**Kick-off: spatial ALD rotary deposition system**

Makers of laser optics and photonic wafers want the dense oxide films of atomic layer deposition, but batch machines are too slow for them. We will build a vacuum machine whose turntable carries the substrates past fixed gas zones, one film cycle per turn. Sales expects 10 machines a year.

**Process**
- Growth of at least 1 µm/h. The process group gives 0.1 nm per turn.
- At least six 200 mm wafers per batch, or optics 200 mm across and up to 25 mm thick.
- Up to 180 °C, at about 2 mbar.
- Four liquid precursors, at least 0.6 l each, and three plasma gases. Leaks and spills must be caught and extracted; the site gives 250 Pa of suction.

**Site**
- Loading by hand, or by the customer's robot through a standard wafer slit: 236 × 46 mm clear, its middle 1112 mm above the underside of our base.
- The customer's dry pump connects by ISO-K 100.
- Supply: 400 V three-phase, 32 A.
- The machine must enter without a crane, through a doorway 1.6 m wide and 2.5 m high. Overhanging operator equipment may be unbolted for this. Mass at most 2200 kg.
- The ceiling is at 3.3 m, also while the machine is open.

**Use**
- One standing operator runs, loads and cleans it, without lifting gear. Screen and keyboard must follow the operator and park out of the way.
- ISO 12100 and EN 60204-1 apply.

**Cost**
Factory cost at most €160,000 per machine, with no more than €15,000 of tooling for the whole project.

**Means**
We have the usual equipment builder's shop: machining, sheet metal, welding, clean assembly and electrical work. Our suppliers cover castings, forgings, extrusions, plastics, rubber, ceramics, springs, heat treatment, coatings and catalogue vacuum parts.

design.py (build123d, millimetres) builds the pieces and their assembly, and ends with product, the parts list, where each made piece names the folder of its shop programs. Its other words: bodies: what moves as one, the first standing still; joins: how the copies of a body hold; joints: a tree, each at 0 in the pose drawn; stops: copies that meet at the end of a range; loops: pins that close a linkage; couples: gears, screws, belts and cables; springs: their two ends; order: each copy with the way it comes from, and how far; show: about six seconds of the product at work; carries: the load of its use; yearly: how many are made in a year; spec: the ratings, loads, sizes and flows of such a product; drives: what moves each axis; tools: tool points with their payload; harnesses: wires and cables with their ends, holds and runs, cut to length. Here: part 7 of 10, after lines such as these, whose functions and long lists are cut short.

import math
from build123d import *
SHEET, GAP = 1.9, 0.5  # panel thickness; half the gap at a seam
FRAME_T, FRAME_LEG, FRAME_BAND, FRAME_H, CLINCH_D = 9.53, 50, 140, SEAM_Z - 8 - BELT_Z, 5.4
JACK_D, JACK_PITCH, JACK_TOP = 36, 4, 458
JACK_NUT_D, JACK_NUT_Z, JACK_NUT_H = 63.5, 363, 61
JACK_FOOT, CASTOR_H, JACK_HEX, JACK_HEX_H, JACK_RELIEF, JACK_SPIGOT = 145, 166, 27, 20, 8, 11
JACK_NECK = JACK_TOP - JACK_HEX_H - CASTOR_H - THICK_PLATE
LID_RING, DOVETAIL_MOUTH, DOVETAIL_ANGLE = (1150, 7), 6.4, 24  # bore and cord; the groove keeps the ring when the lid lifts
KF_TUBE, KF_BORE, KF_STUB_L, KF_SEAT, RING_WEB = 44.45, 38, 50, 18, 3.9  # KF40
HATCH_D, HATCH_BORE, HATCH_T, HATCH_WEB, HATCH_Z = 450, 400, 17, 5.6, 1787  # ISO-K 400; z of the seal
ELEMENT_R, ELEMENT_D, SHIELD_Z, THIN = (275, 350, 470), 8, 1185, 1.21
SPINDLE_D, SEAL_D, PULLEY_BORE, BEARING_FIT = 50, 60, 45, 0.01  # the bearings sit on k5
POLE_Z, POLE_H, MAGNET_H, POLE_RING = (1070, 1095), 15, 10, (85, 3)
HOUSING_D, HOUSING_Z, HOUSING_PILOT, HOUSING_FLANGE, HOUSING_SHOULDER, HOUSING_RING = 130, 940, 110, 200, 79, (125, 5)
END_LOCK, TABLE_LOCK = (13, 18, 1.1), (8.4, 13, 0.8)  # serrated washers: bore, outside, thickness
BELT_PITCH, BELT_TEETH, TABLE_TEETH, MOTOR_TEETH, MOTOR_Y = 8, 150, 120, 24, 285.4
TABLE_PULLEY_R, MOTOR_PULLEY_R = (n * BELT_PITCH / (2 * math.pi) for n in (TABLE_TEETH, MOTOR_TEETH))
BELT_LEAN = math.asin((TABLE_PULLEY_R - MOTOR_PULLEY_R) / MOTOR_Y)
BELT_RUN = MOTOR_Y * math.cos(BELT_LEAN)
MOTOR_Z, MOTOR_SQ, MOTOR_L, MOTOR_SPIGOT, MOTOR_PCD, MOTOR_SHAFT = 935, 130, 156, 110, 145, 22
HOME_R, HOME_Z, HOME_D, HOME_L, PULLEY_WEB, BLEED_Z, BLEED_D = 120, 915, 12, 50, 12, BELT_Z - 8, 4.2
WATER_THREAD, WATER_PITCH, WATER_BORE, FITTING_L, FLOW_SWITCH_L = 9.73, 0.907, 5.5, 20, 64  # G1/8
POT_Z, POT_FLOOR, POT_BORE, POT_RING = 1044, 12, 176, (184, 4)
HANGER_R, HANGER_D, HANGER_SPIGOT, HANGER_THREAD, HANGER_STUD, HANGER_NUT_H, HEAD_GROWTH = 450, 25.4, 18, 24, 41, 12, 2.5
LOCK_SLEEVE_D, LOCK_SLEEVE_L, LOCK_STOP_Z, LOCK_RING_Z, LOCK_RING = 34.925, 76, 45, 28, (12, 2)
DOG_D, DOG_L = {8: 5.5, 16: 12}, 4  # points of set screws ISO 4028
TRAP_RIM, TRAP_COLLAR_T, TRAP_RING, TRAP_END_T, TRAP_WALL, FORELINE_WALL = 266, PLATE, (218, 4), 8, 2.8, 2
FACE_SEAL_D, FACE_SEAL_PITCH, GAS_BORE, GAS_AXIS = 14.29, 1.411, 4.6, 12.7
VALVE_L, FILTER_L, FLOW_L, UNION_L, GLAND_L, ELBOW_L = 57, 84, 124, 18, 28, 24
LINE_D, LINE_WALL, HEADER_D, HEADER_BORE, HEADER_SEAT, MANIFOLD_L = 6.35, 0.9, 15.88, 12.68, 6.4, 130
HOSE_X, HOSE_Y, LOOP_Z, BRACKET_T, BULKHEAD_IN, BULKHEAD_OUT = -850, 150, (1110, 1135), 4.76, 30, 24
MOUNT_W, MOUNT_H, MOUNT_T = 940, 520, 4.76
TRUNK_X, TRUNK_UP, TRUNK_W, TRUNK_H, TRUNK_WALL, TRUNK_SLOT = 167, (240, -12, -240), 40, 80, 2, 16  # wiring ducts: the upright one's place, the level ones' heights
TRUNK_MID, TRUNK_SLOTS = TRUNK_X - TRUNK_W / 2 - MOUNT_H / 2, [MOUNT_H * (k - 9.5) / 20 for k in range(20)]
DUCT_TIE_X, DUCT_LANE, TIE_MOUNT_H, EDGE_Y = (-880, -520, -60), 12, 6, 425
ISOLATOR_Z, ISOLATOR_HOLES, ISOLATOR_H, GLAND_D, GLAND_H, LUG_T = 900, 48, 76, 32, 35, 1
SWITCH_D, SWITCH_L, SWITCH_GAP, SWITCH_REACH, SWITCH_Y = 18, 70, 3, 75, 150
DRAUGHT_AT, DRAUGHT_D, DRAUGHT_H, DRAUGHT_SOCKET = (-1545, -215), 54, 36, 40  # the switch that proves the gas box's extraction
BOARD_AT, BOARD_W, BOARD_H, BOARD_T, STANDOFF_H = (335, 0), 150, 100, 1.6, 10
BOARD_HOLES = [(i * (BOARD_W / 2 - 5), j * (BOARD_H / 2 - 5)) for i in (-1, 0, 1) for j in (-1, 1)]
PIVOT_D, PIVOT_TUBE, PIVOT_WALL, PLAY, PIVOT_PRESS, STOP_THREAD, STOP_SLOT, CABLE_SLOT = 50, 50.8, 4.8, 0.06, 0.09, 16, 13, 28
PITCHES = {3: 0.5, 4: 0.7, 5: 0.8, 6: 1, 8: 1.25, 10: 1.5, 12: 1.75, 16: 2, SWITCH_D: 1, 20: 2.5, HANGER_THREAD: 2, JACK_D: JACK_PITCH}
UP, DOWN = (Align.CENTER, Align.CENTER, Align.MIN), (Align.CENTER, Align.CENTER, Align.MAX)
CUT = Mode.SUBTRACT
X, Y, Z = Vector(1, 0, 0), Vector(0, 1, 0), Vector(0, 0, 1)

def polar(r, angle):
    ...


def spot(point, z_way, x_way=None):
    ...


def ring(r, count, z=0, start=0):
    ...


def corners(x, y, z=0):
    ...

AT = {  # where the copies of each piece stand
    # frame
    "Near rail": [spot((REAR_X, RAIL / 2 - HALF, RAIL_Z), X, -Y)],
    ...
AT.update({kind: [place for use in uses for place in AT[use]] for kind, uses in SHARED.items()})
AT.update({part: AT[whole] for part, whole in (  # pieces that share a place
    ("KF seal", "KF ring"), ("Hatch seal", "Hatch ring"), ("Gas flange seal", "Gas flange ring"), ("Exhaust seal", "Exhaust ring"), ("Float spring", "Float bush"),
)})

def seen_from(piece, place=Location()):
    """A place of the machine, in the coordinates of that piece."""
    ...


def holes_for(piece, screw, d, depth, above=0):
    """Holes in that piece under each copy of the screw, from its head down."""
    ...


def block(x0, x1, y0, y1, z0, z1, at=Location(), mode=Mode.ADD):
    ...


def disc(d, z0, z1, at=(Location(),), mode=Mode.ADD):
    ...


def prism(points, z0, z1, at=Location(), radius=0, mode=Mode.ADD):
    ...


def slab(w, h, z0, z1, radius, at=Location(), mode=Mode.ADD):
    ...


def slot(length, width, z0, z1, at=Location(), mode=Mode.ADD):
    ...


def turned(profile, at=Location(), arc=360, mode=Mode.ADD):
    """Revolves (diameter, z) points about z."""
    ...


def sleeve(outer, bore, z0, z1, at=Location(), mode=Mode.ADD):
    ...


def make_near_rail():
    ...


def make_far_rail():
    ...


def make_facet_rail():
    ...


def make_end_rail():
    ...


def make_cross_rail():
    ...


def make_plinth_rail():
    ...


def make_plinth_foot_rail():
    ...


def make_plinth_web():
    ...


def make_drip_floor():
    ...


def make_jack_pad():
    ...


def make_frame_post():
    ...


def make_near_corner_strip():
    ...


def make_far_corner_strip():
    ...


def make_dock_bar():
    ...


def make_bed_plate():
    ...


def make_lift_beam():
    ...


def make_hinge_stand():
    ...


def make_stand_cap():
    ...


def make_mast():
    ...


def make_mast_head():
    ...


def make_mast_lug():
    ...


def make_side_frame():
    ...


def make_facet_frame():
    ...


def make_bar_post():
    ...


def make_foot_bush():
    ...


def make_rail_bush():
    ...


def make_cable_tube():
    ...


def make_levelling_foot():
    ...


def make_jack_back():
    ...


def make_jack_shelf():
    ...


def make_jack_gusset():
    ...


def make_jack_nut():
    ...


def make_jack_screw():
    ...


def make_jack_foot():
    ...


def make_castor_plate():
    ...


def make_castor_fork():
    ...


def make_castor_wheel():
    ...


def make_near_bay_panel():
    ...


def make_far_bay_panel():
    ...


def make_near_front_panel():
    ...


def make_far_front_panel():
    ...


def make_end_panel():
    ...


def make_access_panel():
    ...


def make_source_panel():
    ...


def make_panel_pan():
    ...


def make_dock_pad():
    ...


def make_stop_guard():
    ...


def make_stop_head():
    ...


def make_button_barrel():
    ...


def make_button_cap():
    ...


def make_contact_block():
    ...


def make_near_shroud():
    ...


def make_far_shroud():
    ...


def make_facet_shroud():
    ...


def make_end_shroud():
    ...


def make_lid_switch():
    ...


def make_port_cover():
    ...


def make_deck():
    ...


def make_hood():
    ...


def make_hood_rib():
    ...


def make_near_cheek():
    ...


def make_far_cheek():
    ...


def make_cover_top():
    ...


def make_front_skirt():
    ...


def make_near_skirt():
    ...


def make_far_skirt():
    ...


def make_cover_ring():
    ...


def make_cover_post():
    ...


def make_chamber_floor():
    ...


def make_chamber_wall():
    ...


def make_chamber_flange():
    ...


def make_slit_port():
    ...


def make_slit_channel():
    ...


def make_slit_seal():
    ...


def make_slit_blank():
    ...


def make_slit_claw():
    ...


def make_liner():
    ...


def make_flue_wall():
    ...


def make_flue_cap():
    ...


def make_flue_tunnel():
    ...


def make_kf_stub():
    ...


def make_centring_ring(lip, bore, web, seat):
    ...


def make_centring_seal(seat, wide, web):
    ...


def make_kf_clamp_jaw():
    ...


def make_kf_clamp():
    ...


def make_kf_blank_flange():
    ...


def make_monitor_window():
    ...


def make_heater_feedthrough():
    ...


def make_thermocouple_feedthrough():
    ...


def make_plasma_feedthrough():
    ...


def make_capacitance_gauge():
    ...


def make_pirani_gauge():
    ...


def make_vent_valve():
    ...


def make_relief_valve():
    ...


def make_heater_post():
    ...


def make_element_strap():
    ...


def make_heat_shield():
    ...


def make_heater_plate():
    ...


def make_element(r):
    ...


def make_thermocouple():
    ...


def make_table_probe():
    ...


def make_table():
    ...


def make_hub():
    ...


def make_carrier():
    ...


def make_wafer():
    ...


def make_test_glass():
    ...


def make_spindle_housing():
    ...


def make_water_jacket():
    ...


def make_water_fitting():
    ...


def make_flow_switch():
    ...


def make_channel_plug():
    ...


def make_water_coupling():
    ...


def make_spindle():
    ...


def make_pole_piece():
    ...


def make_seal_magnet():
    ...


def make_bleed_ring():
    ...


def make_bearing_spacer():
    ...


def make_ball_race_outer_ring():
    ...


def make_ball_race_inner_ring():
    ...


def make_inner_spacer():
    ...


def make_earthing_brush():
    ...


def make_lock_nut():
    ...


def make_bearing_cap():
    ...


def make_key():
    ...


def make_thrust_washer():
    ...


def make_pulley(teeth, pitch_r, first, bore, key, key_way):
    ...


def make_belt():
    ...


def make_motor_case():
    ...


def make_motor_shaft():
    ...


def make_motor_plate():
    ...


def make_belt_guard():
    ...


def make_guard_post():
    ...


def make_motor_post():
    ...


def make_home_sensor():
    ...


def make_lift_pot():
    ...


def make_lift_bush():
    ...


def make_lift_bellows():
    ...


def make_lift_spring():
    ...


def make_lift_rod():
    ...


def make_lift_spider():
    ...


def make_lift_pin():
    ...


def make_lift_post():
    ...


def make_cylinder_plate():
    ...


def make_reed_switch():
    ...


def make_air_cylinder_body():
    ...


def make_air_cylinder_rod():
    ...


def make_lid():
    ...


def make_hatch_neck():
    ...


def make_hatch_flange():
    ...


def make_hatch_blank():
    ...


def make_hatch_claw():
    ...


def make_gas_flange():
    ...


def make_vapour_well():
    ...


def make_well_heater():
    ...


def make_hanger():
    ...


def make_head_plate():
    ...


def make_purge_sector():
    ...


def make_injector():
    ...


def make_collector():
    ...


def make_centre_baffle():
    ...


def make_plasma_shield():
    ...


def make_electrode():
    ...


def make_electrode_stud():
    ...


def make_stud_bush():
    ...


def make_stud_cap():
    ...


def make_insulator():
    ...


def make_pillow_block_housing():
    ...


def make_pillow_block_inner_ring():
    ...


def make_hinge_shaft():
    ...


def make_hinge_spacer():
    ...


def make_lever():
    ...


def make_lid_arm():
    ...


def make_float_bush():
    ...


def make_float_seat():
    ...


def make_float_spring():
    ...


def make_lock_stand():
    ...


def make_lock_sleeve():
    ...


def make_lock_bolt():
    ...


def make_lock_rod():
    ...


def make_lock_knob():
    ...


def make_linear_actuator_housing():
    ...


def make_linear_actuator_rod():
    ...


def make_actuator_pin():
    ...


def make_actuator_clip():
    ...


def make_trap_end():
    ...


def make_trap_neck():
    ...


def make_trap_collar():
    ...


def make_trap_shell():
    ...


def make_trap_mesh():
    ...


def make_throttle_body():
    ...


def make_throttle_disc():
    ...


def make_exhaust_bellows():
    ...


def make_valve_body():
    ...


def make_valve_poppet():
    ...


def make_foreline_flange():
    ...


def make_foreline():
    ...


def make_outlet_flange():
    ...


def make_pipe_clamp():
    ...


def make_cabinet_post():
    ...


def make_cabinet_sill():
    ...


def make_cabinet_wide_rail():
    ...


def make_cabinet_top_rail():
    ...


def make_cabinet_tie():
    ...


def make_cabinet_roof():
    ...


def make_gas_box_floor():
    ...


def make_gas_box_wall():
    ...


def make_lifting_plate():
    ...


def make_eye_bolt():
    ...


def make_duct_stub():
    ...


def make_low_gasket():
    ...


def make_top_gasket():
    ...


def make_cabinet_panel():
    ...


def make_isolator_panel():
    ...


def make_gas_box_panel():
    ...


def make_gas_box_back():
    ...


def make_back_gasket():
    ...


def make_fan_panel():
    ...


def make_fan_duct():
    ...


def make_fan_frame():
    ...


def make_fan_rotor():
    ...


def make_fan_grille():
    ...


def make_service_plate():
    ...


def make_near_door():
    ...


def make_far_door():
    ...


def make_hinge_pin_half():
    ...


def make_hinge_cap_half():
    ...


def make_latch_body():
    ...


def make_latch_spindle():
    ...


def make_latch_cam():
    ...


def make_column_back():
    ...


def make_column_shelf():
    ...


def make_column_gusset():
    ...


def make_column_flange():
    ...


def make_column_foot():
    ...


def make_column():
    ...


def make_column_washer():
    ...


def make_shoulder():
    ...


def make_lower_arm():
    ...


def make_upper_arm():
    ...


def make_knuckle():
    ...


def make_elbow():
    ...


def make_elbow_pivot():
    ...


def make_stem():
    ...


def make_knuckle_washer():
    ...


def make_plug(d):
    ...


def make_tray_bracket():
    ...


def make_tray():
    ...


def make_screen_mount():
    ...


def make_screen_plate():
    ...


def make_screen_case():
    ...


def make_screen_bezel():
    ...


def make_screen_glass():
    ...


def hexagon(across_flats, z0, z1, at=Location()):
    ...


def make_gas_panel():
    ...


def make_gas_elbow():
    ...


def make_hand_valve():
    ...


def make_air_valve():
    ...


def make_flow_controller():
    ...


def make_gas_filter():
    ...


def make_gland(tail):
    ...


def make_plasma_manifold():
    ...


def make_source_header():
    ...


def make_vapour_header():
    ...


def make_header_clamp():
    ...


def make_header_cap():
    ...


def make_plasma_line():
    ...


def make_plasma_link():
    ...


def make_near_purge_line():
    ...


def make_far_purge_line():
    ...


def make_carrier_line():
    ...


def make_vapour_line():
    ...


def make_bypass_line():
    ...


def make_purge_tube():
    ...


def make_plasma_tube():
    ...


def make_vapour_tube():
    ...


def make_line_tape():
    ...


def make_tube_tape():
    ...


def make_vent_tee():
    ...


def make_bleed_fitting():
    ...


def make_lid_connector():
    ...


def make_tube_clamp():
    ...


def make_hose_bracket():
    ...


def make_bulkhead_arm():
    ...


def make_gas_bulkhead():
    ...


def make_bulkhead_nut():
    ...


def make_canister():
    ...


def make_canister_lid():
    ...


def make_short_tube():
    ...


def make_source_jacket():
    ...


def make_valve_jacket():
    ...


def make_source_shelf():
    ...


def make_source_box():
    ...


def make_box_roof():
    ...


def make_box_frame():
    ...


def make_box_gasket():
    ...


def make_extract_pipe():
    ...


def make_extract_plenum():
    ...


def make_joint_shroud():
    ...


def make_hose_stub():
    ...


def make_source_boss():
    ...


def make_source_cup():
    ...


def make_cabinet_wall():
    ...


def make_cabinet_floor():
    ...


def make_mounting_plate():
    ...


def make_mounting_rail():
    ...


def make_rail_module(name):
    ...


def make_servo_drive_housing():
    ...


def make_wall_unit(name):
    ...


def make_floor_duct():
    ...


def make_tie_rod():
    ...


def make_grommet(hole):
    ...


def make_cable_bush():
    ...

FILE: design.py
def make_wire_duct():
    with BuildPart() as part:
        side, neck = TRUNK_W / 2, TRUNK_H - 8
        half = [(side, 0), (side, neck), (side - 2, neck + 1), (side - 2, neck + 4), (side - 1.5, neck + 4.5), (side - 2, TRUNK_H), (side - 3.5, TRUNK_H), (side - 3.5, neck),
                (side - TRUNK_WALL, neck - 2), (side - TRUNK_WALL, TRUNK_WALL)]
        prism(half + [(-y, z) for y, z in half[::-1]], -MOUNT_H / 2, MOUNT_H / 2, Plane.YZ.location)
        with Locations(*[(x, 0, 10) for x in TRUNK_SLOTS]):
            Box(TRUNK_SLOT, TRUNK_W, TRUNK_H, align=UP, mode=CUT)
        holes_for("Wire duct", "Wire duct screw", 5.5, TRUNK_WALL)
    return part.part


def make_upright_duct():
    with BuildPart() as part:
        add(make_wire_duct())
        for up in TRUNK_UP:
            near = [x for x in TRUNK_SLOTS if abs(x - up) < 30]
            block(near[0], near[-1], -TRUNK_W / 2, TRUNK_W / 2, 10, TRUNK_H, mode=CUT)
    return part.part


def make_duct_cover():
    with BuildPart() as part:
        side, neck = TRUNK_W / 2, TRUNK_H - 8
        half = [(side - 1.5, TRUNK_H), (side - 1.5, neck + 4.5), (side - 2, neck + 4), (side - 1.2, neck + 2), (side, neck + 2), (side, TRUNK_H + 1.5)]
        prism(half + [(-y, z) for y, z in half[::-1]], -MOUNT_H / 2, MOUNT_H / 2, Plane.YZ.location)
    return part.part


def make_interlock_board():
    with BuildPart() as part:
        slab(BOARD_W, BOARD_H, 0, BOARD_T, 0)
        disc(3.2, 0, BOARD_T, [Pos(*at) for at in BOARD_HOLES], CUT)
    return part.part


def make_board_standoff():
    with BuildPart() as part:
        hexagon(5.5, 0, STANDOFF_H)
        disc(3, -6, 0)
        disc(3, STANDOFF_H - 6, STANDOFF_H, mode=CUT)
    return part.part


def make_mains_gland():
    with BuildPart() as part:
        turned([(0, -12), (GLAND_D, -12), (GLAND_D, GLAND_H - 5), (24, GLAND_H), (0, GLAND_H)])
        hexagon(36, 0, 6)
        hexagon(36, 12, 26)
        disc(15, 20, GLAND_H, mode=CUT)
        disc(25, -12, 20, mode=CUT)
    return part.part


def make_isolator_body():
    with BuildPart() as part:
        slab(70, ISOLATOR_H, -62, -SHEET, 3)
        disc(8.1, -22, -SHEET, mode=CUT)
        disc(4, -SHEET - 10, -SHEET, corners(ISOLATOR_HOLES, ISOLATOR_HOLES), CUT)
        with Locations((0, 0, -45)), GridLocations(13, ISOLATOR_H, 5, 2):
            Box(8, 16, 8, mode=CUT)
    return part.part


def make_isolator_front():
    with BuildPart() as part:
        slab(66, 66, 0, 6, 5)
        disc(8.1, 0, 6, mode=CUT)
        disc(4.5, 0, 6, corners(ISOLATOR_HOLES, ISOLATOR_HOLES), CUT)
    return part.part


def make_isolator_knob():
    with BuildPart() as part:
        turned([(0, -20), (8, -20), (8, -1.8), (12, -1.8), (12, 0), (8, 0), (8, 6), (52, 6), (50, 14), (0, 14)])
        slot(50, 13, 14, 34, Rot(0, 0, 90))
        disc(8, -7, 7, [spot((0, 13, 24), X)], CUT)  # for a padlock
    return part.part


def make_earth_stud():
    with BuildPart() as part:
        turned([(0, 0), (7.5, 0), (7.5, 1), (6, 1), (6, 16.5), (5, 17), (0, 17)])
    return part.part


def make_switch_bracket():
    with BuildPart() as part:
        disc(2 * SWITCH_D, 0, BRACKET_T)
        block(0, SWITCH_REACH, -SWITCH_D, SWITCH_D, 0, BRACKET_T)
        disc(SWITCH_D, 0, BRACKET_T, mode=CUT)
    return part.part


def make_draught_switch():
    with BuildPart() as part:
        disc(DRAUGHT_D, -DRAUGHT_H, 0)
        fillet(part.edges().group_by(Axis.Z)[0], 5)
        sleeve(HOME_D, 4, 0, 12)  # opens into the gas box
        disc(12, 0, DRAUGHT_SOCKET, [spot((0, 0, -DRAUGHT_H / 2), X)])
    return part.part


def make_guard_switch():
    with BuildPart() as part:
        turned([(0, -SWITCH_L), (12, -SWITCH_L), (12, 12 - SWITCH_L), (SWITCH_D, 15 - SWITCH_L), (SWITCH_D, -0.5), (SWITCH_D - 1, 0), (0, 0)])
    return part.part


def make_air_regulator():
    with BuildPart() as part:
        inlet = spot((0, 0, 22), X)
        slab(42, 42, 0, 44, 4)
        turned([(0, -112), (8, -112), (8, -100), (28, -98), (36, -85), (38, -21), (30, 21), (30, 30), (34, 32), (32, 62), (0, 62)], spot((0, 0, 22), Y))  # drain, bowl and knob
        turned([(0, 44), (14, 44), (14, 48), (40, 50), (40, 66), (36, 66), (36, 64), (0, 64)])  # gauge
        disc(14, 21, 43, [inlet])
        disc(14, -22, 0)
        disc(6, -3, 43, [inlet], CUT)
        disc(6, -22, 22, mode=CUT)
        disc(4, 0, 10, ring(14, 2), CUT)
    return part.part


def make_tie_mount():
    with BuildPart() as part:
        slab(19, 19, 0, 2, 2)
        slab(9, 10, 2, TIE_MOUNT_H, 1)
        block(-5, 5, -3, 3, 2, 4.5, mode=CUT)
    return part.part


def make_air_fitting():
    with BuildPart() as part:
        hexagon(13, 0, 8)
        turned([(0, -6), (9.73, -6), (9.73, 8), (12, 8), (12, 22), (0, 22)])
        disc(4, -6, 22, mode=CUT)
    return part.part


# ---------------------------------------------------------------- standard parts

def hex_socket(d, top, across_flats):
    prism([polar(across_flats / math.sqrt(3), 60 * k) for k in range(6)], top - 0.45 * d, top, mode=CUT)


def make_cap_screw(d, length):
    with BuildPart() as part:
        head, key = {4: (7, 3), 5: (8.5, 4), 6: (10, 5), 8: (13, 6), 10: (16, 8), 12: (18, 10), 16: (24, 14)}[d]
        turned([(0, -length), (d - 1, -length), (d, 0.5 - length), (d, 0), (head, 0), (head, 0.9 * d), (head - 0.2 * d, d), (0, d)])
        hex_socket(d, d, key)
    return part.part


def make_vented_screw(d, length):
    with BuildPart() as part:
        add(make_cap_screw(d, length))
        disc(d / 5, -length, d, mode=CUT)  # lets the air out of a blind hole in vacuum
    return part.part


def make_hexagon_screw(d, length):
    with BuildPart() as part:
        hexagon(1.5 * d, 0, 0.625 * d)
        turned([(0, 0), (1.5 * d, 0), (2 * d, 0.2 * d), (2 * d, 0.425 * d), (1.5 * d, 0.625 * d), (0, 0.625 * d)], mode=Mode.INTERSECT)
        turned([(0, -length), (0.9 * d, -length), (d, 0.05 * d - length), (d, 0), (0, 0)])
    return part.part


def make_nut(d):
    with BuildPart() as part:
        flats, high = {5: (8, 4.7), 6: (10, 5.2), 12: (18, 10.8)}[d]
        hexagon(flats, 0, high)
        turned([(d, 0), (flats, 0), (flats + d / 2, 0.2 * d), (flats + d / 2, high - 0.2 * d), (flats, high), (d, high)], mode=Mode.INTERSECT)
    return part.part


def make_thin_nut(d, flats, high):
    with BuildPart() as part:
        hexagon(flats, 0, high)
        disc(d, 0, high, mode=CUT)
    return part.part


def make_button_screw(d, length):
    with BuildPart() as part:
        head, high, key = {3: (5.7, 1.65, 2), 4: (7.6, 2.2, 2.5), 5: (9.5, 2.75, 3), 6: (10.5, 3.3, 4), 8: (14, 4.4, 5)}[d]
        with BuildSketch(Plane.XZ):
            with BuildLine():
                Polyline((0.4 * d, high), (0, high), (0, -length), (d / 2, -length), (d / 2, 0), (head / 2, 0), (head / 2, 0.15 * high))
                RadiusArc((head / 2, 0.15 * high), (0.4 * d, high), -head / 2)
            make_face()
        revolve(axis=Axis.Z)
        hex_socket(d, high, key)
    return part.part


def make_set_screw(d, length):
    with BuildPart() as part:
        turned([(0, -length), (0.7 * d, -length), (d, 0.15 * d - length), (d, 0), (0, 0)])
        hex_socket(d, 0, d / 2)
    return part.part


def make_dog_screw(d, length):
    with BuildPart() as part:
        turned([(0, -length), (DOG_D[d], -length), (DOG_D[d], DOG_L - length), (d, DOG_L + d / 8 - length), (d, 0), (0, 0)])
        hex_socket(d, 0, d / 2)
    return part.part


def make_lock_washer(bore, outside, thickness):
    with BuildPart() as part:
        sleeve(outside, bore, 0, thickness)  # pressed flat
    return part.part


def make_clinch_nut():
    with BuildPart() as part:
        turned([(4, -0.9), (CLINCH_D, -0.9), (CLINCH_D, 0), (7.9, 0), (7.9, 2), (4, 2)])
    return part.part


def make_dowel(d, length):
    with BuildPart() as part:
        disc(d, 0, length)
        chamfer(part.edges().filter_by(GeomType.CIRCLE), d / 10)
    return part.part


def make_o_ring(bore, cord):
    with BuildPart() as part:
        Torus((bore + cord) / 2, cord / 2)
    return part.part


def placed(name, piece):
    return [place * piece for place in AT[name]]


if __name__ == "__main__":
    assembly = Compound(children=[
        *placed("Near rail", make_near_rail()),  # Near rail
        *placed("Far rail", make_far_rail()),  # Far rail
        *placed("Facet rail", make_facet_rail()),  # Facet rail
        *placed("End rail", make_end_rail()),  # End rail
        *placed("Cross rail", make_cross_rail()),  # Cross rail
        *placed("Plinth rail", make_plinth_rail()),  # Plinth rail
        *placed("Plinth foot rail", make_plinth_foot_rail()),  # Plinth foot rail
        *placed("Plinth web", make_plinth_web()),  # Plinth web
        *placed("Drip floor", make_drip_floor()),  # Drip floor
        *placed("Jack pad", make_jack_pad()),  # Jack pad
        *placed("Frame post", make_frame_post()),  # Frame post
        *placed("Near corner strip", make_near_corner_strip()),  # Near corner strip
        *placed("Far corner strip", make_far_corner_strip()),  # Far corner strip
        *placed("Dock bar", make_dock_bar()),  # Dock bar
        *placed("Bed plate", make_bed_plate()),  # Bed plate
        *placed("Lift beam", make_lift_beam()),  # Lift beam
        *placed("Hinge stand", make_hinge_stand()),  # Hinge stand
        *placed("Stand cap", make_stand_cap()),  # Stand cap
        *placed("Mast", make_mast()),  # Mast
        *placed("Mast head", make_mast_head()),  # Mast head
        *placed("Mast lug", make_mast_lug()),  # Mast lug
        *placed("Side frame", make_side_frame()),  # Side frame
        *placed("Facet frame", make_facet_frame()),  # Facet frame
        *placed("Bar post", make_bar_post()),  # Bar post
        *placed("Foot bush", make_foot_bush()),  # Foot bush
        *placed("Rail bush", make_rail_bush()),  # Rail bush
        *placed("Cable tube", make_cable_tube()),  # Cable tube
        *placed("Levelling foot", make_levelling_foot()),  # Levelling foot
        *placed("Jack back", make_jack_back()),  # Jack back
        *placed("Jack shelf", make_jack_shelf()),  # Jack shelf
        *placed("Jack gusset", make_jack_gusset()),  # Jack gusset
        *placed("Jack nut", make_jack_nut()),  # Jack nut
        *placed("Jack screw", make_jack_screw()),  # Jack screw
        *placed("Jack foot", make_jack_foot()),  # Jack foot
        *placed("Castor plate", make_castor_plate()),  # Castor plate
        *placed("Castor fork", make_castor_fork()),  # Castor fork
        *placed("Castor wheel", make_castor_wheel()),  # Castor wheel
        *placed("Near bay panel", make_near_bay_panel()),  # Near bay panel
        *placed("Far bay panel", make_far_bay_panel()),  # Far bay panel
        *placed("Near front panel", make_near_front_panel()),  # Near front panel
        *placed("Far front panel", make_far_front_panel()),  # Far front panel
        *placed("End panel", make_end_panel()),  # End panel
        *placed("Access panel", make_access_panel()),  # Access panel
        *placed("Source panel", make_source_panel()),  # Source panel
        *placed("Panel pan", make_panel_pan()),  # Panel pan
        *placed("Dock pad", make_dock_pad()),  # Dock pad
        *placed("Stop guard", make_stop_guard()),  # Stop guard
        *placed("Stop head", make_stop_head()),  # Stop head
        *placed("Button barrel", make_button_barrel()),  # Button barrel
        *placed("Button cap", make_button_cap()),  # Button cap
        *placed("Contact block", make_contact_block()),  # Contact block
        *placed("Near shroud", make_near_shroud()),  # Near shroud
        *placed("Far shroud", make_far_shroud()),  # Far shroud
        *placed("Facet shroud", make_facet_shroud()),  # Facet shroud
        *placed("End shroud", make_end_shroud()),  # End shroud
        *placed("Lid switch", make_lid_switch()),  # Lid switch
        *placed("Port cover", make_port_cover()),  # Port cover
        *placed("Deck", make_deck()),  # Deck
        *placed("Hood", make_hood()),  # Hood
        *placed("Hood rib", make_hood_rib()),  # Hood rib
        *placed("Near cheek", make_near_cheek()),  # Near cheek
        *placed("Far cheek", make_far_cheek()),  # Far cheek
        *placed("Cover top", make_cover_top()),  # Cover top
        *placed("Front skirt", make_front_skirt()),  # Front skirt
        *placed("Near skirt", make_near_skirt()),  # Near skirt
        *placed("Far skirt", make_far_skirt()),  # Far skirt
        *placed("Cover ring", make_cover_ring()),  # Cover ring
        *placed("Cover post", make_cover_post()),  # Cover post
        *placed("Chamber floor", make_chamber_floor()),  # Chamber floor
        *placed("Chamber wall", make_chamber_wall()),  # Chamber wall
        *placed("Chamber flange", make_chamber_flange()),  # Chamber flange
        *placed("Slit port", make_slit_port()),  # Slit port
        *placed("Slit channel", make_slit_channel()),  # Slit channel
        *placed("Slit seal", make_slit_seal()),  # Slit seal
        *placed("Slit blank", make_slit_blank()),  # Slit blank
        *placed("Slit claw", make_slit_claw()),  # Slit claw
        *placed("Liner", make_liner()),  # Liner
        *placed("Flue wall", make_flue_wall()),  # Flue wall
        *placed("Flue cap", make_flue_cap()),  # Flue cap
        *placed("Flue tunnel", make_flue_tunnel()),  # Flue tunnel
        *placed("KF stub", make_kf_stub()),  # KF stub
        *placed("KF ring", make_centring_ring(41, 40, RING_WEB, 42)),  # KF ring
        *placed("KF seal", make_centring_seal(42, 5.6, RING_WEB)),  # KF seal
        *placed("KF clamp jaw", make_kf_clamp_jaw()),  # KF clamp jaw
        *placed("KF clamp", make_kf_clamp()),  # KF clamp
        *placed("KF blank", make_kf_blank_flange()),  # KF blank
        *placed("Monitor window", make_monitor_window()),  # Monitor window
        *placed("Heater feedthrough", make_heater_feedthrough()),  # Heater feedthrough
        *placed("Thermocouple feedthrough", make_thermocouple_feedthrough()),  # Thermocouple feedthrough
        *placed("Plasma feedthrough", make_plasma_feedthrough()),  # Plasma feedthrough
        *placed("Capacitance gauge", make_capacitance_gauge()),  # Capacitance gauge
        *placed("Pirani gauge", make_pirani_gauge()),  # Pirani gauge
        *placed("Vent valve", make_vent_valve()),  # Vent valve
        *placed("Relief valve", make_relief_valve()),  # Relief valve
        *placed("Vent tee", make_vent_tee()),  # Vent tee
        *placed("Heater post", make_heater_post()),  # Heater post
        *placed("Heat shield", make_heat_shield()),  # Heat shield
        *placed("Element strap", make_element_strap()),  # Element strap
        *placed("Heater plate", make_heater_plate()),  # Heater plate
        *placed("Inner element", make_element(ELEMENT_R[0])),  # Inner element
        *placed("Middle element", make_element(ELEMENT_R[1])),  # Middle element
        *placed("Outer element", make_element(ELEMENT_R[2])),  # Outer element
        *placed("Thermocouple", make_thermocouple()),  # Thermocouple
        *placed("Table probe", make_table_probe()),  # Table probe
        *placed("Table", make_table()),  # Table
        *placed("Hub", make_hub()),  # Hub
        *placed("Carrier", make_carrier()),  # Carrier
        *placed("Wafer", make_wafer()),  # Wafer
        *placed("Test glass", make_test_glass()),  # Test glass
        *placed("Spindle housing", make_spindle_housing()),  # Spindle housing
        *placed("Water jacket", make_water_jacket()),  # Water jacket
        *placed("Water fitting", make_water_fitting()),  # Water fitting
        *placed("Flow switch", make_flow_switch()),  # Flow switch
        *placed("Channel plug", make_channel_plug()),  # Channel plug
        *placed("Water coupling", make_water_coupling()),  # Water coupling
        *placed("Bleed fitting", make_bleed_fitting()),  # Bleed fitting
        *placed("Spindle", make_spindle()),  # Spindle
        *placed("Pole piece", make_pole_piece()),  # Pole piece
        *placed("Seal magnet", make_seal_magnet()),  # Seal magnet
        *placed("Bleed ring", make_bleed_ring()),  # Bleed ring
        *placed("Bearing spacer", make_bearing_spacer()),  # Bearing spacer
        *placed("Bearing outer", make_ball_race_outer_ring()),  # Bearing outer
        *placed("Bearing inner", make_ball_race_inner_ring()),  # Bearing inner
        *placed("Inner spacer", make_inner_spacer()),  # Inner spacer
        *placed("Earthing brush", make_earthing_brush()),  # Earthing brush
        *placed("Lock nut", make_lock_nut()),  # Lock nut
        *placed("Bearing cap", make_bearing_cap()),  # Bearing cap
        *placed("Parallel key", make_key()),  # Parallel key
        *placed("Thrust washer", make_thrust_washer()),  # Thrust washer
        *placed("Table pulley", make_pulley(TABLE_TEETH, TABLE_PULLEY_R, 180 - math.degrees(BELT_LEAN - BELT_PITCH / 2 / TABLE_PULLEY_R), PULLEY_BORE, 14, 0)),  # Table pulley
        *placed("Motor pulley", make_pulley(MOTOR_TEETH, MOTOR_PULLEY_R, 180 - math.degrees(BELT_LEAN + (BELT_PITCH / 2 - BELT_RUN) / MOTOR_PULLEY_R), MOTOR_SHAFT, 8, 90)),  # Motor pulley
        *placed("Belt", make_belt()),  # Belt
        *placed("Motor case", make_motor_case()),  # Motor case

        *placed("Motor shaft", make_motor_shaft()),  # Motor shaft
        *placed("Motor plate", make_motor_plate()),  # Motor plate
        *placed("Home sensor", make_home_sensor()),  # Home sensor
        *placed("Sensor nut", make_thin_nut(HOME_D, 17, 4)),  # Sensor nut
        *placed("Motor post", make_motor_post()),  # Motor post
        *placed("Guard post", make_guard_post()),  # Guard post
        *placed("Belt guard", make_belt_guard()),  # Belt guard
        *placed("Lift pot", make_lift_pot()),  # Lift pot
        *placed("Lift bush", make_lift_bush()),  # Lift bush
        *placed("Lift bellows", make_lift_bellows()),  # Lift bellows
        *placed("Lift spring", make_lift_spring()),  # Lift spring
        *placed("Lift rod", make_lift_rod()),  # Lift rod
        *placed("Lift spider", make_lift_spider()),  # Lift spider
        *placed("Lift pin", make_lift_pin()),  # Lift pin
        *placed("Lift post", make_lift_post()),  # Lift post
        *placed("Cylinder plate", make_cylinder_plate()),  # Cylinder plate
        *placed("Reed switch", make_reed_switch()),  # Reed switch
        *placed("Cylinder body", make_air_cylinder_body()),  # Cylinder body
        *placed("Cylinder rod", make_air_cylinder_rod()),  # Cylinder rod
        *placed("Lid", make_lid()),  # Lid
        *placed("Hatch neck", make_hatch_neck()),  # Hatch neck
        *placed("Hatch flange", make_hatch_flange()),  # Hatch flange
        *placed("Hatch blank", make_hatch_blank()),  # Hatch blank
        *placed("Hatch ring", make_centring_ring(HATCH_BORE - 0.1, HATCH_BORE - 4, HATCH_WEB, 407)),  # Hatch ring
        *placed("Hatch seal", make_o_ring(407, 7)),  # Hatch seal
        *placed("Gas flange ring", make_centring_ring(212.9, 210, RING_WEB, 218)),  # Gas flange ring
        *placed("Gas flange seal", make_centring_seal(218, 6.3, RING_WEB)),  # Gas flange seal
        *placed("Hatch claw", make_hatch_claw()),  # Hatch claw
        *placed("Gas flange", make_gas_flange()),  # Gas flange
        *placed("Hanger", make_hanger()),  # Hanger
        *placed("Thin nut M24", make_thin_nut(HANGER_THREAD, 36, HANGER_NUT_H)),  # Thin nut M24
        *placed("Head plate", make_head_plate()),  # Head plate
        *placed("Purge sector", make_purge_sector()),  # Purge sector
        *placed("Injector", make_injector()),  # Injector
        *placed("Collector", make_collector()),  # Collector
        *placed("Centre baffle", make_centre_baffle()),  # Centre baffle
        *placed("Plasma shield", make_plasma_shield()),  # Plasma shield
        *placed("Electrode", make_electrode()),  # Electrode
        *placed("Electrode stud", make_electrode_stud()),  # Electrode stud
        *placed("Stud bush", make_stud_bush()),  # Stud bush
        *placed("Stud cap", make_stud_cap()),  # Stud cap
        *placed("Insulator", make_insulator()),  # Insulator
        *placed("Pillow block", make_pillow_block_housing()),  # Pillow block
        *placed("Pillow insert", make_pillow_block_inner_ring()),  # Pillow insert
        *placed("Set screw M10x8", make_set_screw(10, 8)),  # Set screw M10x8
        *placed("Hinge shaft", make_hinge_shaft()),  # Hinge shaft
        *placed("Hinge spacer", make_hinge_spacer()),  # Hinge spacer
        *placed("Lever", make_lever()),  # Lever
        *placed("Lid arm", make_lid_arm()),  # Lid arm
        *placed("Float bush", make_float_bush()),  # Float bush
        *placed("Float seat", make_float_seat()),  # Float seat
        *placed("Float spring", make_float_spring()),  # Float spring
        *placed("Actuator case", make_linear_actuator_housing()),  # Actuator case
        *placed("Actuator rod", make_linear_actuator_rod()),  # Actuator rod
        *placed("Actuator pin", make_actuator_pin()),  # Actuator pin
        *placed("Actuator clip", make_actuator_clip()),  # Actuator clip
        *placed("Lock stand", make_lock_stand()),  # Lock stand
        *placed("Lock sleeve", make_lock_sleeve()),  # Lock sleeve
        *placed("Lock bolt", make_lock_bolt()),  # Lock bolt
        *placed("Lock rod", make_lock_rod()),  # Lock rod
        *placed("Lock knob", make_lock_knob()),  # Lock knob
        *placed("Lock ring", make_o_ring(*LOCK_RING)),  # Lock ring
        *placed("Lock stop", make_dog_screw(8, 16)),  # Lock stop
        *placed("Exhaust ring", make_centring_ring(101.9, 99, RING_WEB, 107.3)),  # Exhaust ring
        *placed("Exhaust seal", make_centring_seal(107.3, 6.3, RING_WEB)),  # Exhaust seal
        *placed("Trap end", make_trap_end()),  # Trap end
        *placed("Trap neck", make_trap_neck()),  # Trap neck
        *placed("Trap collar", make_trap_collar()),  # Trap collar
        *placed("Trap shell", make_trap_shell()),  # Trap shell
        *placed("Trap mesh", make_trap_mesh()),  # Trap mesh
        *placed("Throttle body", make_throttle_body()),  # Throttle body
        *placed("Throttle disc", make_throttle_disc()),  # Throttle disc
        *placed("Exhaust bellows", make_exhaust_bellows()),  # Exhaust bellows
        *placed("Valve body", make_valve_body()),  # Valve body
        *placed("Valve poppet", make_valve_poppet()),  # Valve poppet
        *placed("Foreline flange", make_foreline_flange()),  # Foreline flange
        *placed("Foreline", make_foreline()),  # Foreline
        *placed("Outlet flange", make_outlet_flange()),  # Outlet flange
        *placed("Pipe clamp", make_pipe_clamp()),  # Pipe clamp
        *placed("Cabinet post", make_cabinet_post()),  # Cabinet post
        *placed("Cabinet sill", make_cabinet_sill()),  # Cabinet sill
        *placed("Cabinet wide rail", make_cabinet_wide_rail()),  # Cabinet wide rail
        *placed("Cabinet top rail", make_cabinet_top_rail()),  # Cabinet top rail
        *placed("Cabinet tie", make_cabinet_tie()),  # Cabinet tie
        *placed("Cabinet roof", make_cabinet_roof()),  # Cabinet roof
        *placed("Gas box floor", make_gas_box_floor()),  # Gas box floor
        *placed("Gas box wall", make_gas_box_wall()),  # Gas box wall
        *placed("Lifting plate", make_lifting_plate()),  # Lifting plate
        *placed("Eye bolt", make_eye_bolt()),  # Eye bolt
        *placed("Duct stub", make_duct_stub()),  # Duct stub
        *placed("Low gasket", make_low_gasket()),  # Low gasket
        *placed("Top gasket", make_top_gasket()),  # Top gasket
        *placed("Back gasket", make_back_gasket()),  # Back gasket
        *placed("Cabinet panel", make_cabinet_panel()),  # Cabinet panel
        *placed("Isolator panel", make_isolator_panel()),  # Isolator panel
        *placed("Gas box panel", make_gas_box_panel()),  # Gas box panel
        *placed("Gas box back", make_gas_box_back()),  # Gas box back
        *placed("Fan panel", make_fan_panel()),  # Fan panel
        *placed("Fan duct", make_fan_duct()),  # Fan duct
        *placed("Fan frame", make_fan_frame()),  # Fan frame
        *placed("Fan rotor", make_fan_rotor()),  # Fan rotor
        *placed("Fan grille", make_fan_grille()),  # Fan grille
        *placed("Service plate", make_service_plate()),  # Service plate
        *placed("Near door", make_near_door()),  # Near door
        *placed("Far door", make_far_door()),  # Far door
        *placed("Hinge pin half", make_hinge_pin_half()),  # Hinge pin half
        *placed("Hinge cap half", make_hinge_cap_half()),  # Hinge cap half
        *placed("Latch body", make_latch_body()),  # Latch body
        *placed("Latch nut", make_thin_nut(22, 27, 4)),  # Latch nut
        *placed("Latch spindle", make_latch_spindle()),  # Latch spindle
        *placed("Latch cam", make_latch_cam()),  # Latch cam
        *placed("Column back", make_column_back()),  # Column back
        *placed("Column shelf", make_column_shelf()),  # Column shelf
        *placed("Column gusset", make_column_gusset()),  # Column gusset
        *placed("Column flange", make_column_flange()),  # Column flange
        *placed("Column foot", make_column_foot()),  # Column foot
        *placed("Column", make_column()),  # Column
        *placed("Column washer", make_column_washer()),  # Column washer
        *placed("Shoulder", make_shoulder()),  # Shoulder
        *placed("Lower arm", make_lower_arm()),  # Lower arm
        *placed("Upper arm", make_upper_arm()),  # Upper arm
        *placed("Knuckle", make_knuckle()),  # Knuckle
        *placed("Elbow", make_elbow()),  # Elbow
        *placed("Elbow pivot", make_elbow_pivot()),  # Elbow pivot
        *placed("Stem", make_stem()),  # Stem
        *placed("Knuckle washer", make_knuckle_washer()),  # Knuckle washer
        *placed("Hole plug", make_plug(PIVOT_D + 0.1)),  # Hole plug
        *placed("Tray bracket", make_tray_bracket()),  # Tray bracket
        *placed("Tray", make_tray()),  # Tray
        *placed("Screen mount", make_screen_mount()),  # Screen mount
        *placed("Screen plate", make_screen_plate()),  # Screen plate
        *placed("Screen case", make_screen_case()),  # Screen case
        *placed("Screen bezel", make_screen_bezel()),  # Screen bezel
        *placed("Screen glass", make_screen_glass()),  # Screen glass
        *placed("Gas panel", make_gas_panel()),  # Gas panel
        *placed("Gas elbow", make_gas_elbow()),  # Gas elbow
        *placed("Hand valve", make_hand_valve()),  # Hand valve
        *placed("Air valve", make_air_valve()),  # Air valve
        *placed("Flow controller", make_flow_controller()),  # Flow controller
        *placed("Gas filter", make_gas_filter()),  # Gas filter
        *placed("Weld gland", make_gland(LINE_D)),  # Weld gland
        *placed("Hose end", make_gland(12)),  # Hose end
        *placed("Plasma manifold", make_plasma_manifold()),  # Plasma manifold
        *placed("Source header", make_source_header()),  # Source header
        *placed("Vapour header", make_vapour_header()),  # Vapour header
        *placed("Header clamp", make_header_clamp()),  # Header clamp
        *placed("Header cap", make_header_cap()),  # Header cap
        *placed("Plasma line", make_plasma_line()),  # Plasma line
        *placed("Plasma link", make_plasma_link()),  # Plasma link
        *placed("Near purge line", make_near_purge_line()),  # Near purge line
        *placed("Far purge line", make_far_purge_line()),  # Far purge line
        *placed("Carrier line", make_carrier_line()),  # Carrier line
        *placed("Vapour line", make_vapour_line()),  # Vapour line
        *placed("Bypass line", make_bypass_line()),  # Bypass line
        *placed("Line tape", make_line_tape()),  # Line tape
        *placed("Purge tube", make_purge_tube()),  # Purge tube
        *placed("Plasma tube", make_plasma_tube()),  # Plasma tube
        *placed("Vapour tube", make_vapour_tube()),  # Vapour tube
        *placed("Vapour well", make_vapour_well()),  # Vapour well
        *placed("Well heater", make_well_heater()),  # Well heater
        *placed("Tube tape", make_tube_tape()),  # Tube tape
        *placed("Lid connector", make_lid_connector()),  # Lid connector
        *placed("Tube clamp", make_tube_clamp()),  # Tube clamp
        *placed("Hose bracket", make_hose_bracket()),  # Hose bracket
        *placed("Bulkhead arm", make_bulkhead_arm()),  # Bulkhead arm
        *placed("Gas bulkhead", make_gas_bulkhead()),  # Gas bulkhead
        *placed("Bulkhead nut", make_bulkhead_nut()),  # Bulkhead nut
        *placed("Canister", make_canister()),  # Canister
        *placed("Canister lid", make_canister_lid()),  # Canister lid
        *placed("Short tube", make_short_tube()),  # Short tube
        *placed("Source jacket", make_source_jacket()),  # Source jacket
        *placed("Valve jacket", make_valve_jacket()),  # Valve jacket
        *placed("Source shelf", make_source_shelf()),  # Source shelf
        *placed("Source box", make_source_box()),  # Source box
        *placed("Box roof", make_box_roof()),  # Box roof
        *placed("Box frame", make_box_frame()),  # Box frame
        *placed("Box gasket", make_box_gasket()),  # Box gasket
        *placed("Extract pipe", make_extract_pipe()),  # Extract pipe
        *placed("Extract plenum", make_extract_plenum()),  # Extract plenum
        *placed("Joint shroud", make_joint_shroud()),  # Joint shroud
        *placed("Hose stub", make_hose_stub()),  # Hose stub
        *placed("Source boss", make_source_boss()),  # Source boss
        *placed("Source cup", make_source_cup()),  # Source cup
        *placed("Cabinet wall", make_cabinet_wall()),  # Cabinet wall
        *placed("Cabinet floor", make_cabinet_floor()),  # Cabinet floor
        *placed("Mounting plate", make_mounting_plate()),  # Mounting plate
        *placed("Mounting rail", make_mounting_rail()),  # Mounting rail
        *placed("Rail clamp", make_rail_module("Rail clamp")),  # Rail clamp
        *placed("Main switch", make_rail_module("Main switch")),  # Main switch
        *placed("Three-pole breaker", make_rail_module("Three-pole breaker")),  # Three-pole breaker
        *placed("One-pole breaker", make_rail_module("One-pole breaker")),  # One-pole breaker
        *placed("Contactor", make_rail_module("Contactor")),  # Contactor
        *placed("Control supply", make_rail_module("Control supply")),  # Control supply
        *placed("Circuit protector", make_rail_module("Circuit protector")),  # Circuit protector
        *placed("Heater relay", make_rail_module("Heater relay")),  # Heater relay
        *placed("Terminal row", make_rail_module("Terminal row")),  # Terminal row
        *placed("Controller", make_rail_module("Controller")),  # Controller
        *placed("Digital module", make_rail_module("Digital module")),  # Digital module
        *placed("Analogue module", make_rail_module("Analogue module")),  # Analogue module
        *placed("Safety relay", make_rail_module("Safety relay")),  # Safety relay
        *placed("Heat limiter", make_rail_module("Heat limiter")),  # Heat limiter
        *placed("Lid reverser", make_rail_module("Lid reverser")),  # Lid reverser
        *placed("Servo drive", make_servo_drive_housing()),  # Servo drive
        *placed("Plasma supply", make_wall_unit("Plasma supply")),  # Plasma supply
        *placed("Valve island", make_wall_unit("Valve island")),  # Valve island
        *placed("Spectrometer", make_wall_unit("Spectrometer")),  # Spectrometer
        *placed("Floor duct", make_floor_duct()),  # Floor duct
        *placed("Tie rod", make_tie_rod()),  # Tie rod
        *placed("Grommet 20", make_grommet(20)),  # Grommet 20
        *placed("Tie saddle", make_tie_mount()),  # Tie saddle
        *placed("Air fitting", make_air_fitting()),  # Air fitting
        *placed("Air regulator", make_air_regulator()),  # Air regulator
        *placed("Nitrogen regulator", make_air_regulator()),  # Nitrogen regulator
        *placed("Grommet 40", make_grommet(40)),  # Grommet 40
        *placed("Cable bush", make_cable_bush()),  # Cable bush
        *placed("Mains gland", make_mains_gland()),  # Mains gland
        *placed("Gland nut", make_thin_nut(GLAND_D, 41, 7)),  # Gland nut
        *placed("Isolator body", make_isolator_body()),  # Isolator body
        *placed("Isolator front", make_isolator_front()),  # Isolator front
        *placed("Isolator knob", make_isolator_knob()),  # Isolator knob
        *placed("Earth stud", make_earth_stud()),  # Earth stud
        *placed("Nut M6", make_nut(6)),  # Nut M6
        *placed("Wiring duct", make_upright_duct()),  # Wiring duct
        *placed("Duct cover", make_duct_cover()),  # Duct cover
        *placed("Interlock board", make_interlock_board()),  # Interlock board
        *placed("Board standoff", make_board_standoff()),  # Board standoff
        *placed("Board screw", make_button_screw(3, 6)),  # Board screw
        *placed("Switch bracket", make_switch_bracket()),  # Switch bracket
        *placed("Draught switch", make_draught_switch()),  # Draught switch
        *placed("Guard switch", make_guard_switch()),  # Guard switch
        *placed("Thin nut M18", make_thin_nut(SWITCH_D, 24, 4)),  # Thin nut M18
        *placed("Castor screw", make_cap_screw(10, 20)),  # Castor screw
        *placed("Cap screw M12x25", make_cap_screw(12, 25)),  # Cap screw M12x25
        *placed("Button screw M5x12", make_button_screw(5, 12)),  # Button screw M5x12
        *placed("Cap screw M6x20", make_cap_screw(6, 20)),  # Cap screw M6x20
        *placed("Clinch nut", make_clinch_nut()),  # Clinch nut
        *placed("Button screw M4x10", make_button_screw(4, 10)),  # Button screw M4x10
        *placed("Button screw M5x8", make_button_screw(5, 8)),  # Button screw M5x8
        *placed("Cap screw M10x80", make_cap_screw(10, 80)),  # Cap screw M10x80
        *placed("Cap screw M8x35", make_cap_screw(8, 35)),  # Cap screw M8x35
        *placed("Claw bolt", make_hexagon_screw(12, 65)),  # Claw bolt
        *placed("Claw nut", make_nut(12)),  # Claw nut
        *placed("Liner screw", make_vented_screw(6, 10)),  # Liner screw
        *placed("Table lock washer", make_lock_washer(*TABLE_LOCK)),  # Table lock washer
        *placed("Table screw", make_vented_screw(8, 40)),  # Table screw
        *placed("Cap screw M10x40", make_cap_screw(10, 40)),  # Cap screw M10x40
        *placed("Spider set screw", make_set_screw(4, 10)),  # Spider set screw
        *placed("End lock washer", make_lock_washer(*END_LOCK)),  # End lock washer
        *placed("Vented screw M12x30", make_vented_screw(12, 30)),  # Vented screw M12x30
        *placed("Cap screw M8x25", make_cap_screw(8, 25)),  # Cap screw M8x25
        *placed("Vented screw M6x45", make_vented_screw(6, 45)),  # Vented screw M6x45
        *placed("Vented screw M5x16", make_vented_screw(5, 16)),  # Vented screw M5x16
        *placed("Pillow bolt", make_cap_screw(16, 50)),  # Pillow bolt
        *placed("Arm bolt", make_cap_screw(16, 100)),  # Arm bolt
        *placed("Pipe clamp screw", make_cap_screw(8, 100)),  # Pipe clamp screw
        *placed("Button screw M4x16", make_button_screw(4, 16)),  # Button screw M4x16
        *placed("Stop screw M16", make_dog_screw(STOP_THREAD, 20)),  # Stop screw M16
        *placed("Button screw M6x12", make_button_screw(6, 12)),  # Button screw M6x12
        *placed("Button screw M8x16", make_button_screw(8, 16)),  # Button screw M8x16
        *placed("Lid dowel", make_dowel(12, 30)),  # Lid dowel
        *placed("Carrier pin", make_dowel(4, 10)),  # Carrier pin
        *placed("Lid seal", make_o_ring(*LID_RING)),  # Lid seal
        *placed("Spindle seal", make_o_ring(*HOUSING_RING)),  # Spindle seal
        *placed("Lift seal", make_o_ring(*POT_RING)),  # Lift seal
        *placed("Pole seal", make_o_ring(*POLE_RING)),  # Pole seal
        *placed("Cap screw M6x70", make_cap_screw(6, 70)),  # Cap screw M6x70
        *placed("Trap seal", make_o_ring(*TRAP_RING)),  # Trap seal
    ])


# ---------------------------------------------------------------- product

BLACK, WHITE, GREY = ("mild steel S235", "#242424 paint"), ("steel DC01", "#e9e9e9 paint"), ("mild steel S235", "#96918f paint")
LIGHT, DARK = ("aluminium 6061-T6", "#b4b4b2 paint"), ("aluminium 6061-T6", "#767676 paint")
VESSEL, ALLOY, STAINLESS = ("aluminium 5083", "aluminium"), ("aluminium 6061-T6", "aluminium"), ("stainless steel 304L", "stainless")
GAS_STEEL, CASING = ("stainless steel 316L", "stainless"), ("PA6", "light grey plastic")
GLAND = "face seal weld gland 1/4 with female nut and gasket"
CASTOR = "heavy swivel castor 104 x 42, plate 116 x 116, 700 kg"
STOP = "emergency stop button 22 mm, 40 mm head, twist release, with guard collar"
BUTTON = "industrial push button 22 mm, momentary, raised"
CENTRING = "centering ring %s, stainless with FKM O-ring"
KF_CLAMP = "KF40 clamp of two hinged jaws with swing bolt and wing nut"
SERVO = "AC servo motor 130 flange, 1.5 kW, 3000 rpm, rotor 0.0019 kg m2, with right-angle bevel gearhead 3:1"
THROTTLE = "butterfly throttle valve ISO-F100 with stepper motor actuator, 24 V 30 W"
VALVE = "vacuum angle valve ISO-F100 with air cylinder, air to open"
AXIAL_FAN = "axial fan 92 x 92 x 25 with motor, 24 V 5 W, 87 m3/h"
DOOR_HINGE = "weld-on hinge 14 x 80"
LATCH = "quarter-turn cam latch M22, grip 70"
ROTARY_SWITCH = "rotary isolator switch, 4-pole with earth terminal, 400 V 40 A, padlockable"
PANEL_PC = "panel PC 24 inch, VESA 100, 24 V 60 W"
PILLOW_UNIT = "pillow block UCP210 for a shaft of 50, with two set screws M10"
TABLE_BEARING = "angular contact bearing 7210-B-2RS-UL, universally ground for a light preload back to back, sealed and greased for life, 50 x 90 x 20, 40 deg"
LID_ACTUATOR = "electric linear actuator 24 V, 10000 N, 5 mm/s, stroke 300, adjustable end switches"
LOCK_WASHER = "serrated lock washer %g x %g x %g"
HEATING_TAPE = "silicone heating tape, wound and lagged, 230 V %d W, with thermostat 135 C and thermal fuse"


def thread(d, start, end, male=False, pitch=None):
    return {"male": male, "d": d, "pitch": pitch or PITCHES[d], "from": list(start), "to": list(end)}


def tapped(d, spots, depth):
    return [thread(d, s.position, (s * Pos(0, 0, depth)).position) for s in spots]


def water_ports(piece, ports, depth):
    return [thread(WATER_THREAD, seen_from(piece, port).position, seen_from(piece, port * Pos(0, 0, -depth)).position, False, WATER_PITCH) for port in ports]


def face_seal(z, way, male):
    """The thread 9/16-18 of a face seal 1/4 that seals at z."""
    return thread(FACE_SEAL_D, (0, 0, z), (0, 0, z + way * (13 if male else 12.4)), male, FACE_SEAL_PITCH)


def male_ends(length):
    return face_seal(0, 1, True), face_seal(length, -1, True)


def male_to_female(length):
    return face_seal(0, 1, True), face_seal(length + UNION_L, 1, False)


def made(folder, material, finish, **more):
    return {"folder": folder, "material": material, "finish": finish, **more}


def unit(name, material, finish, grams, *threads):
    return {"bought": name, "material": material, "finish": finish, "grams": grams, **({"threads": list(threads)} if threads else {})}


def dog_screw(d, length, grams):
    return unit(f"set screw with dog point and locking patch, ISO 4028 M{d} x {length}, 45H", "alloy steel 42CrMo4", "zinc steel", grams, thread(d, (0, 0, 0), (0, 0, DOG_L + d / 8 - length), True))


def thin_nut(d, pitch, high):
    return unit(f"thin lock nut M{d} x {pitch}", "brass", "nickel", d * high / 10, thread(d, (0, 0, 0), (0, 0, high), False, pitch))


PIECES = {
    "Near rail": made("near_rail", *BLACK),
    "Far rail": made("far_rail", *BLACK),
    "Facet rail": made("facet_rail", *BLACK),
    "End rail": made("end_rail", *BLACK),
    "Cross rail": made("cross_rail", *BLACK),
    "Plinth rail": made("plinth_rail", *BLACK),
    "Plinth foot rail": made("plinth_foot_rail", *BLACK),
    "Plinth web": made("plinth_web", *BLACK),
    "Drip floor": made("drip_floor", *BLACK),
    "Jack pad": made("jack_pad", *BLACK),
    "Frame post": made("frame_post", *BLACK),
    "Near corner strip": made("near_corner_strip", *BLACK),
    "Far corner strip": made("far_corner_strip", *BLACK),
    "Dock bar": made("dock_bar", *BLACK),
    "Bed plate": made("bed_plate", *BLACK),
    "Lift beam": made("lift_beam", *BLACK),
    "Hinge stand": made("hinge_stand", *BLACK),
    "Stand cap": made("stand_cap", *BLACK),
    "Mast": made("mast", *BLACK),
    "Mast head": made("mast_head", *BLACK),
    "Mast lug": made("mast_lug", *BLACK),
    "Side frame": made("side_frame", *BLACK),
    "Facet frame": made("facet_frame", *BLACK),
    "Bar post": made("bar_post", *BLACK),
    "Foot bush": made("foot_bush", *BLACK),
    "Rail bush": made("rail_bush", *BLACK),
    "Cable tube": made("cable_tube", *BLACK),
    "Levelling foot": unit("levelling foot M20 x 110, base 80, 1500 kg", "steel", "zinc steel", 620, thread(20, (0, 0, 25), (0, 0, 135), True)),
    "Jack back": made("jack_back", *BLACK),
    "Jack shelf": made("jack_shelf", *BLACK),
    "Jack gusset": made("jack_gusset", *BLACK),
    "Jack nut": made("jack_nut", *BLACK, threads=tapped(JACK_D, [Location()], JACK_NUT_H)),
    "Jack screw": made("jack_screw", "structural steel S355", "zinc steel", threads=[thread(JACK_D, (0, 0, JACK_RELIEF), (0, 0, JACK_NECK), True)]),
    "Jack foot": made("jack_foot", *BLACK),
    "Castor plate": unit(CASTOR, "steel", "zinc steel", 900),
    "Castor fork": unit(CASTOR, "steel", "zinc steel", 1200),
    "Castor wheel": unit(CASTOR, "PA6 cast", "black plastic", 600),
    "Near bay panel": made("near_bay_panel", *BLACK),
    "Far bay panel": made("far_bay_panel", *BLACK),
    "Near front panel": made("near_front_panel", *BLACK),
    "Far front panel": made("far_front_panel", *BLACK),
    "End panel": made("end_panel", *BLACK),
    "Access panel": made("access_panel", *BLACK),
    "Source panel": made("source_panel", *WHITE),
    "Panel pan": made("panel_pan", *WHITE),
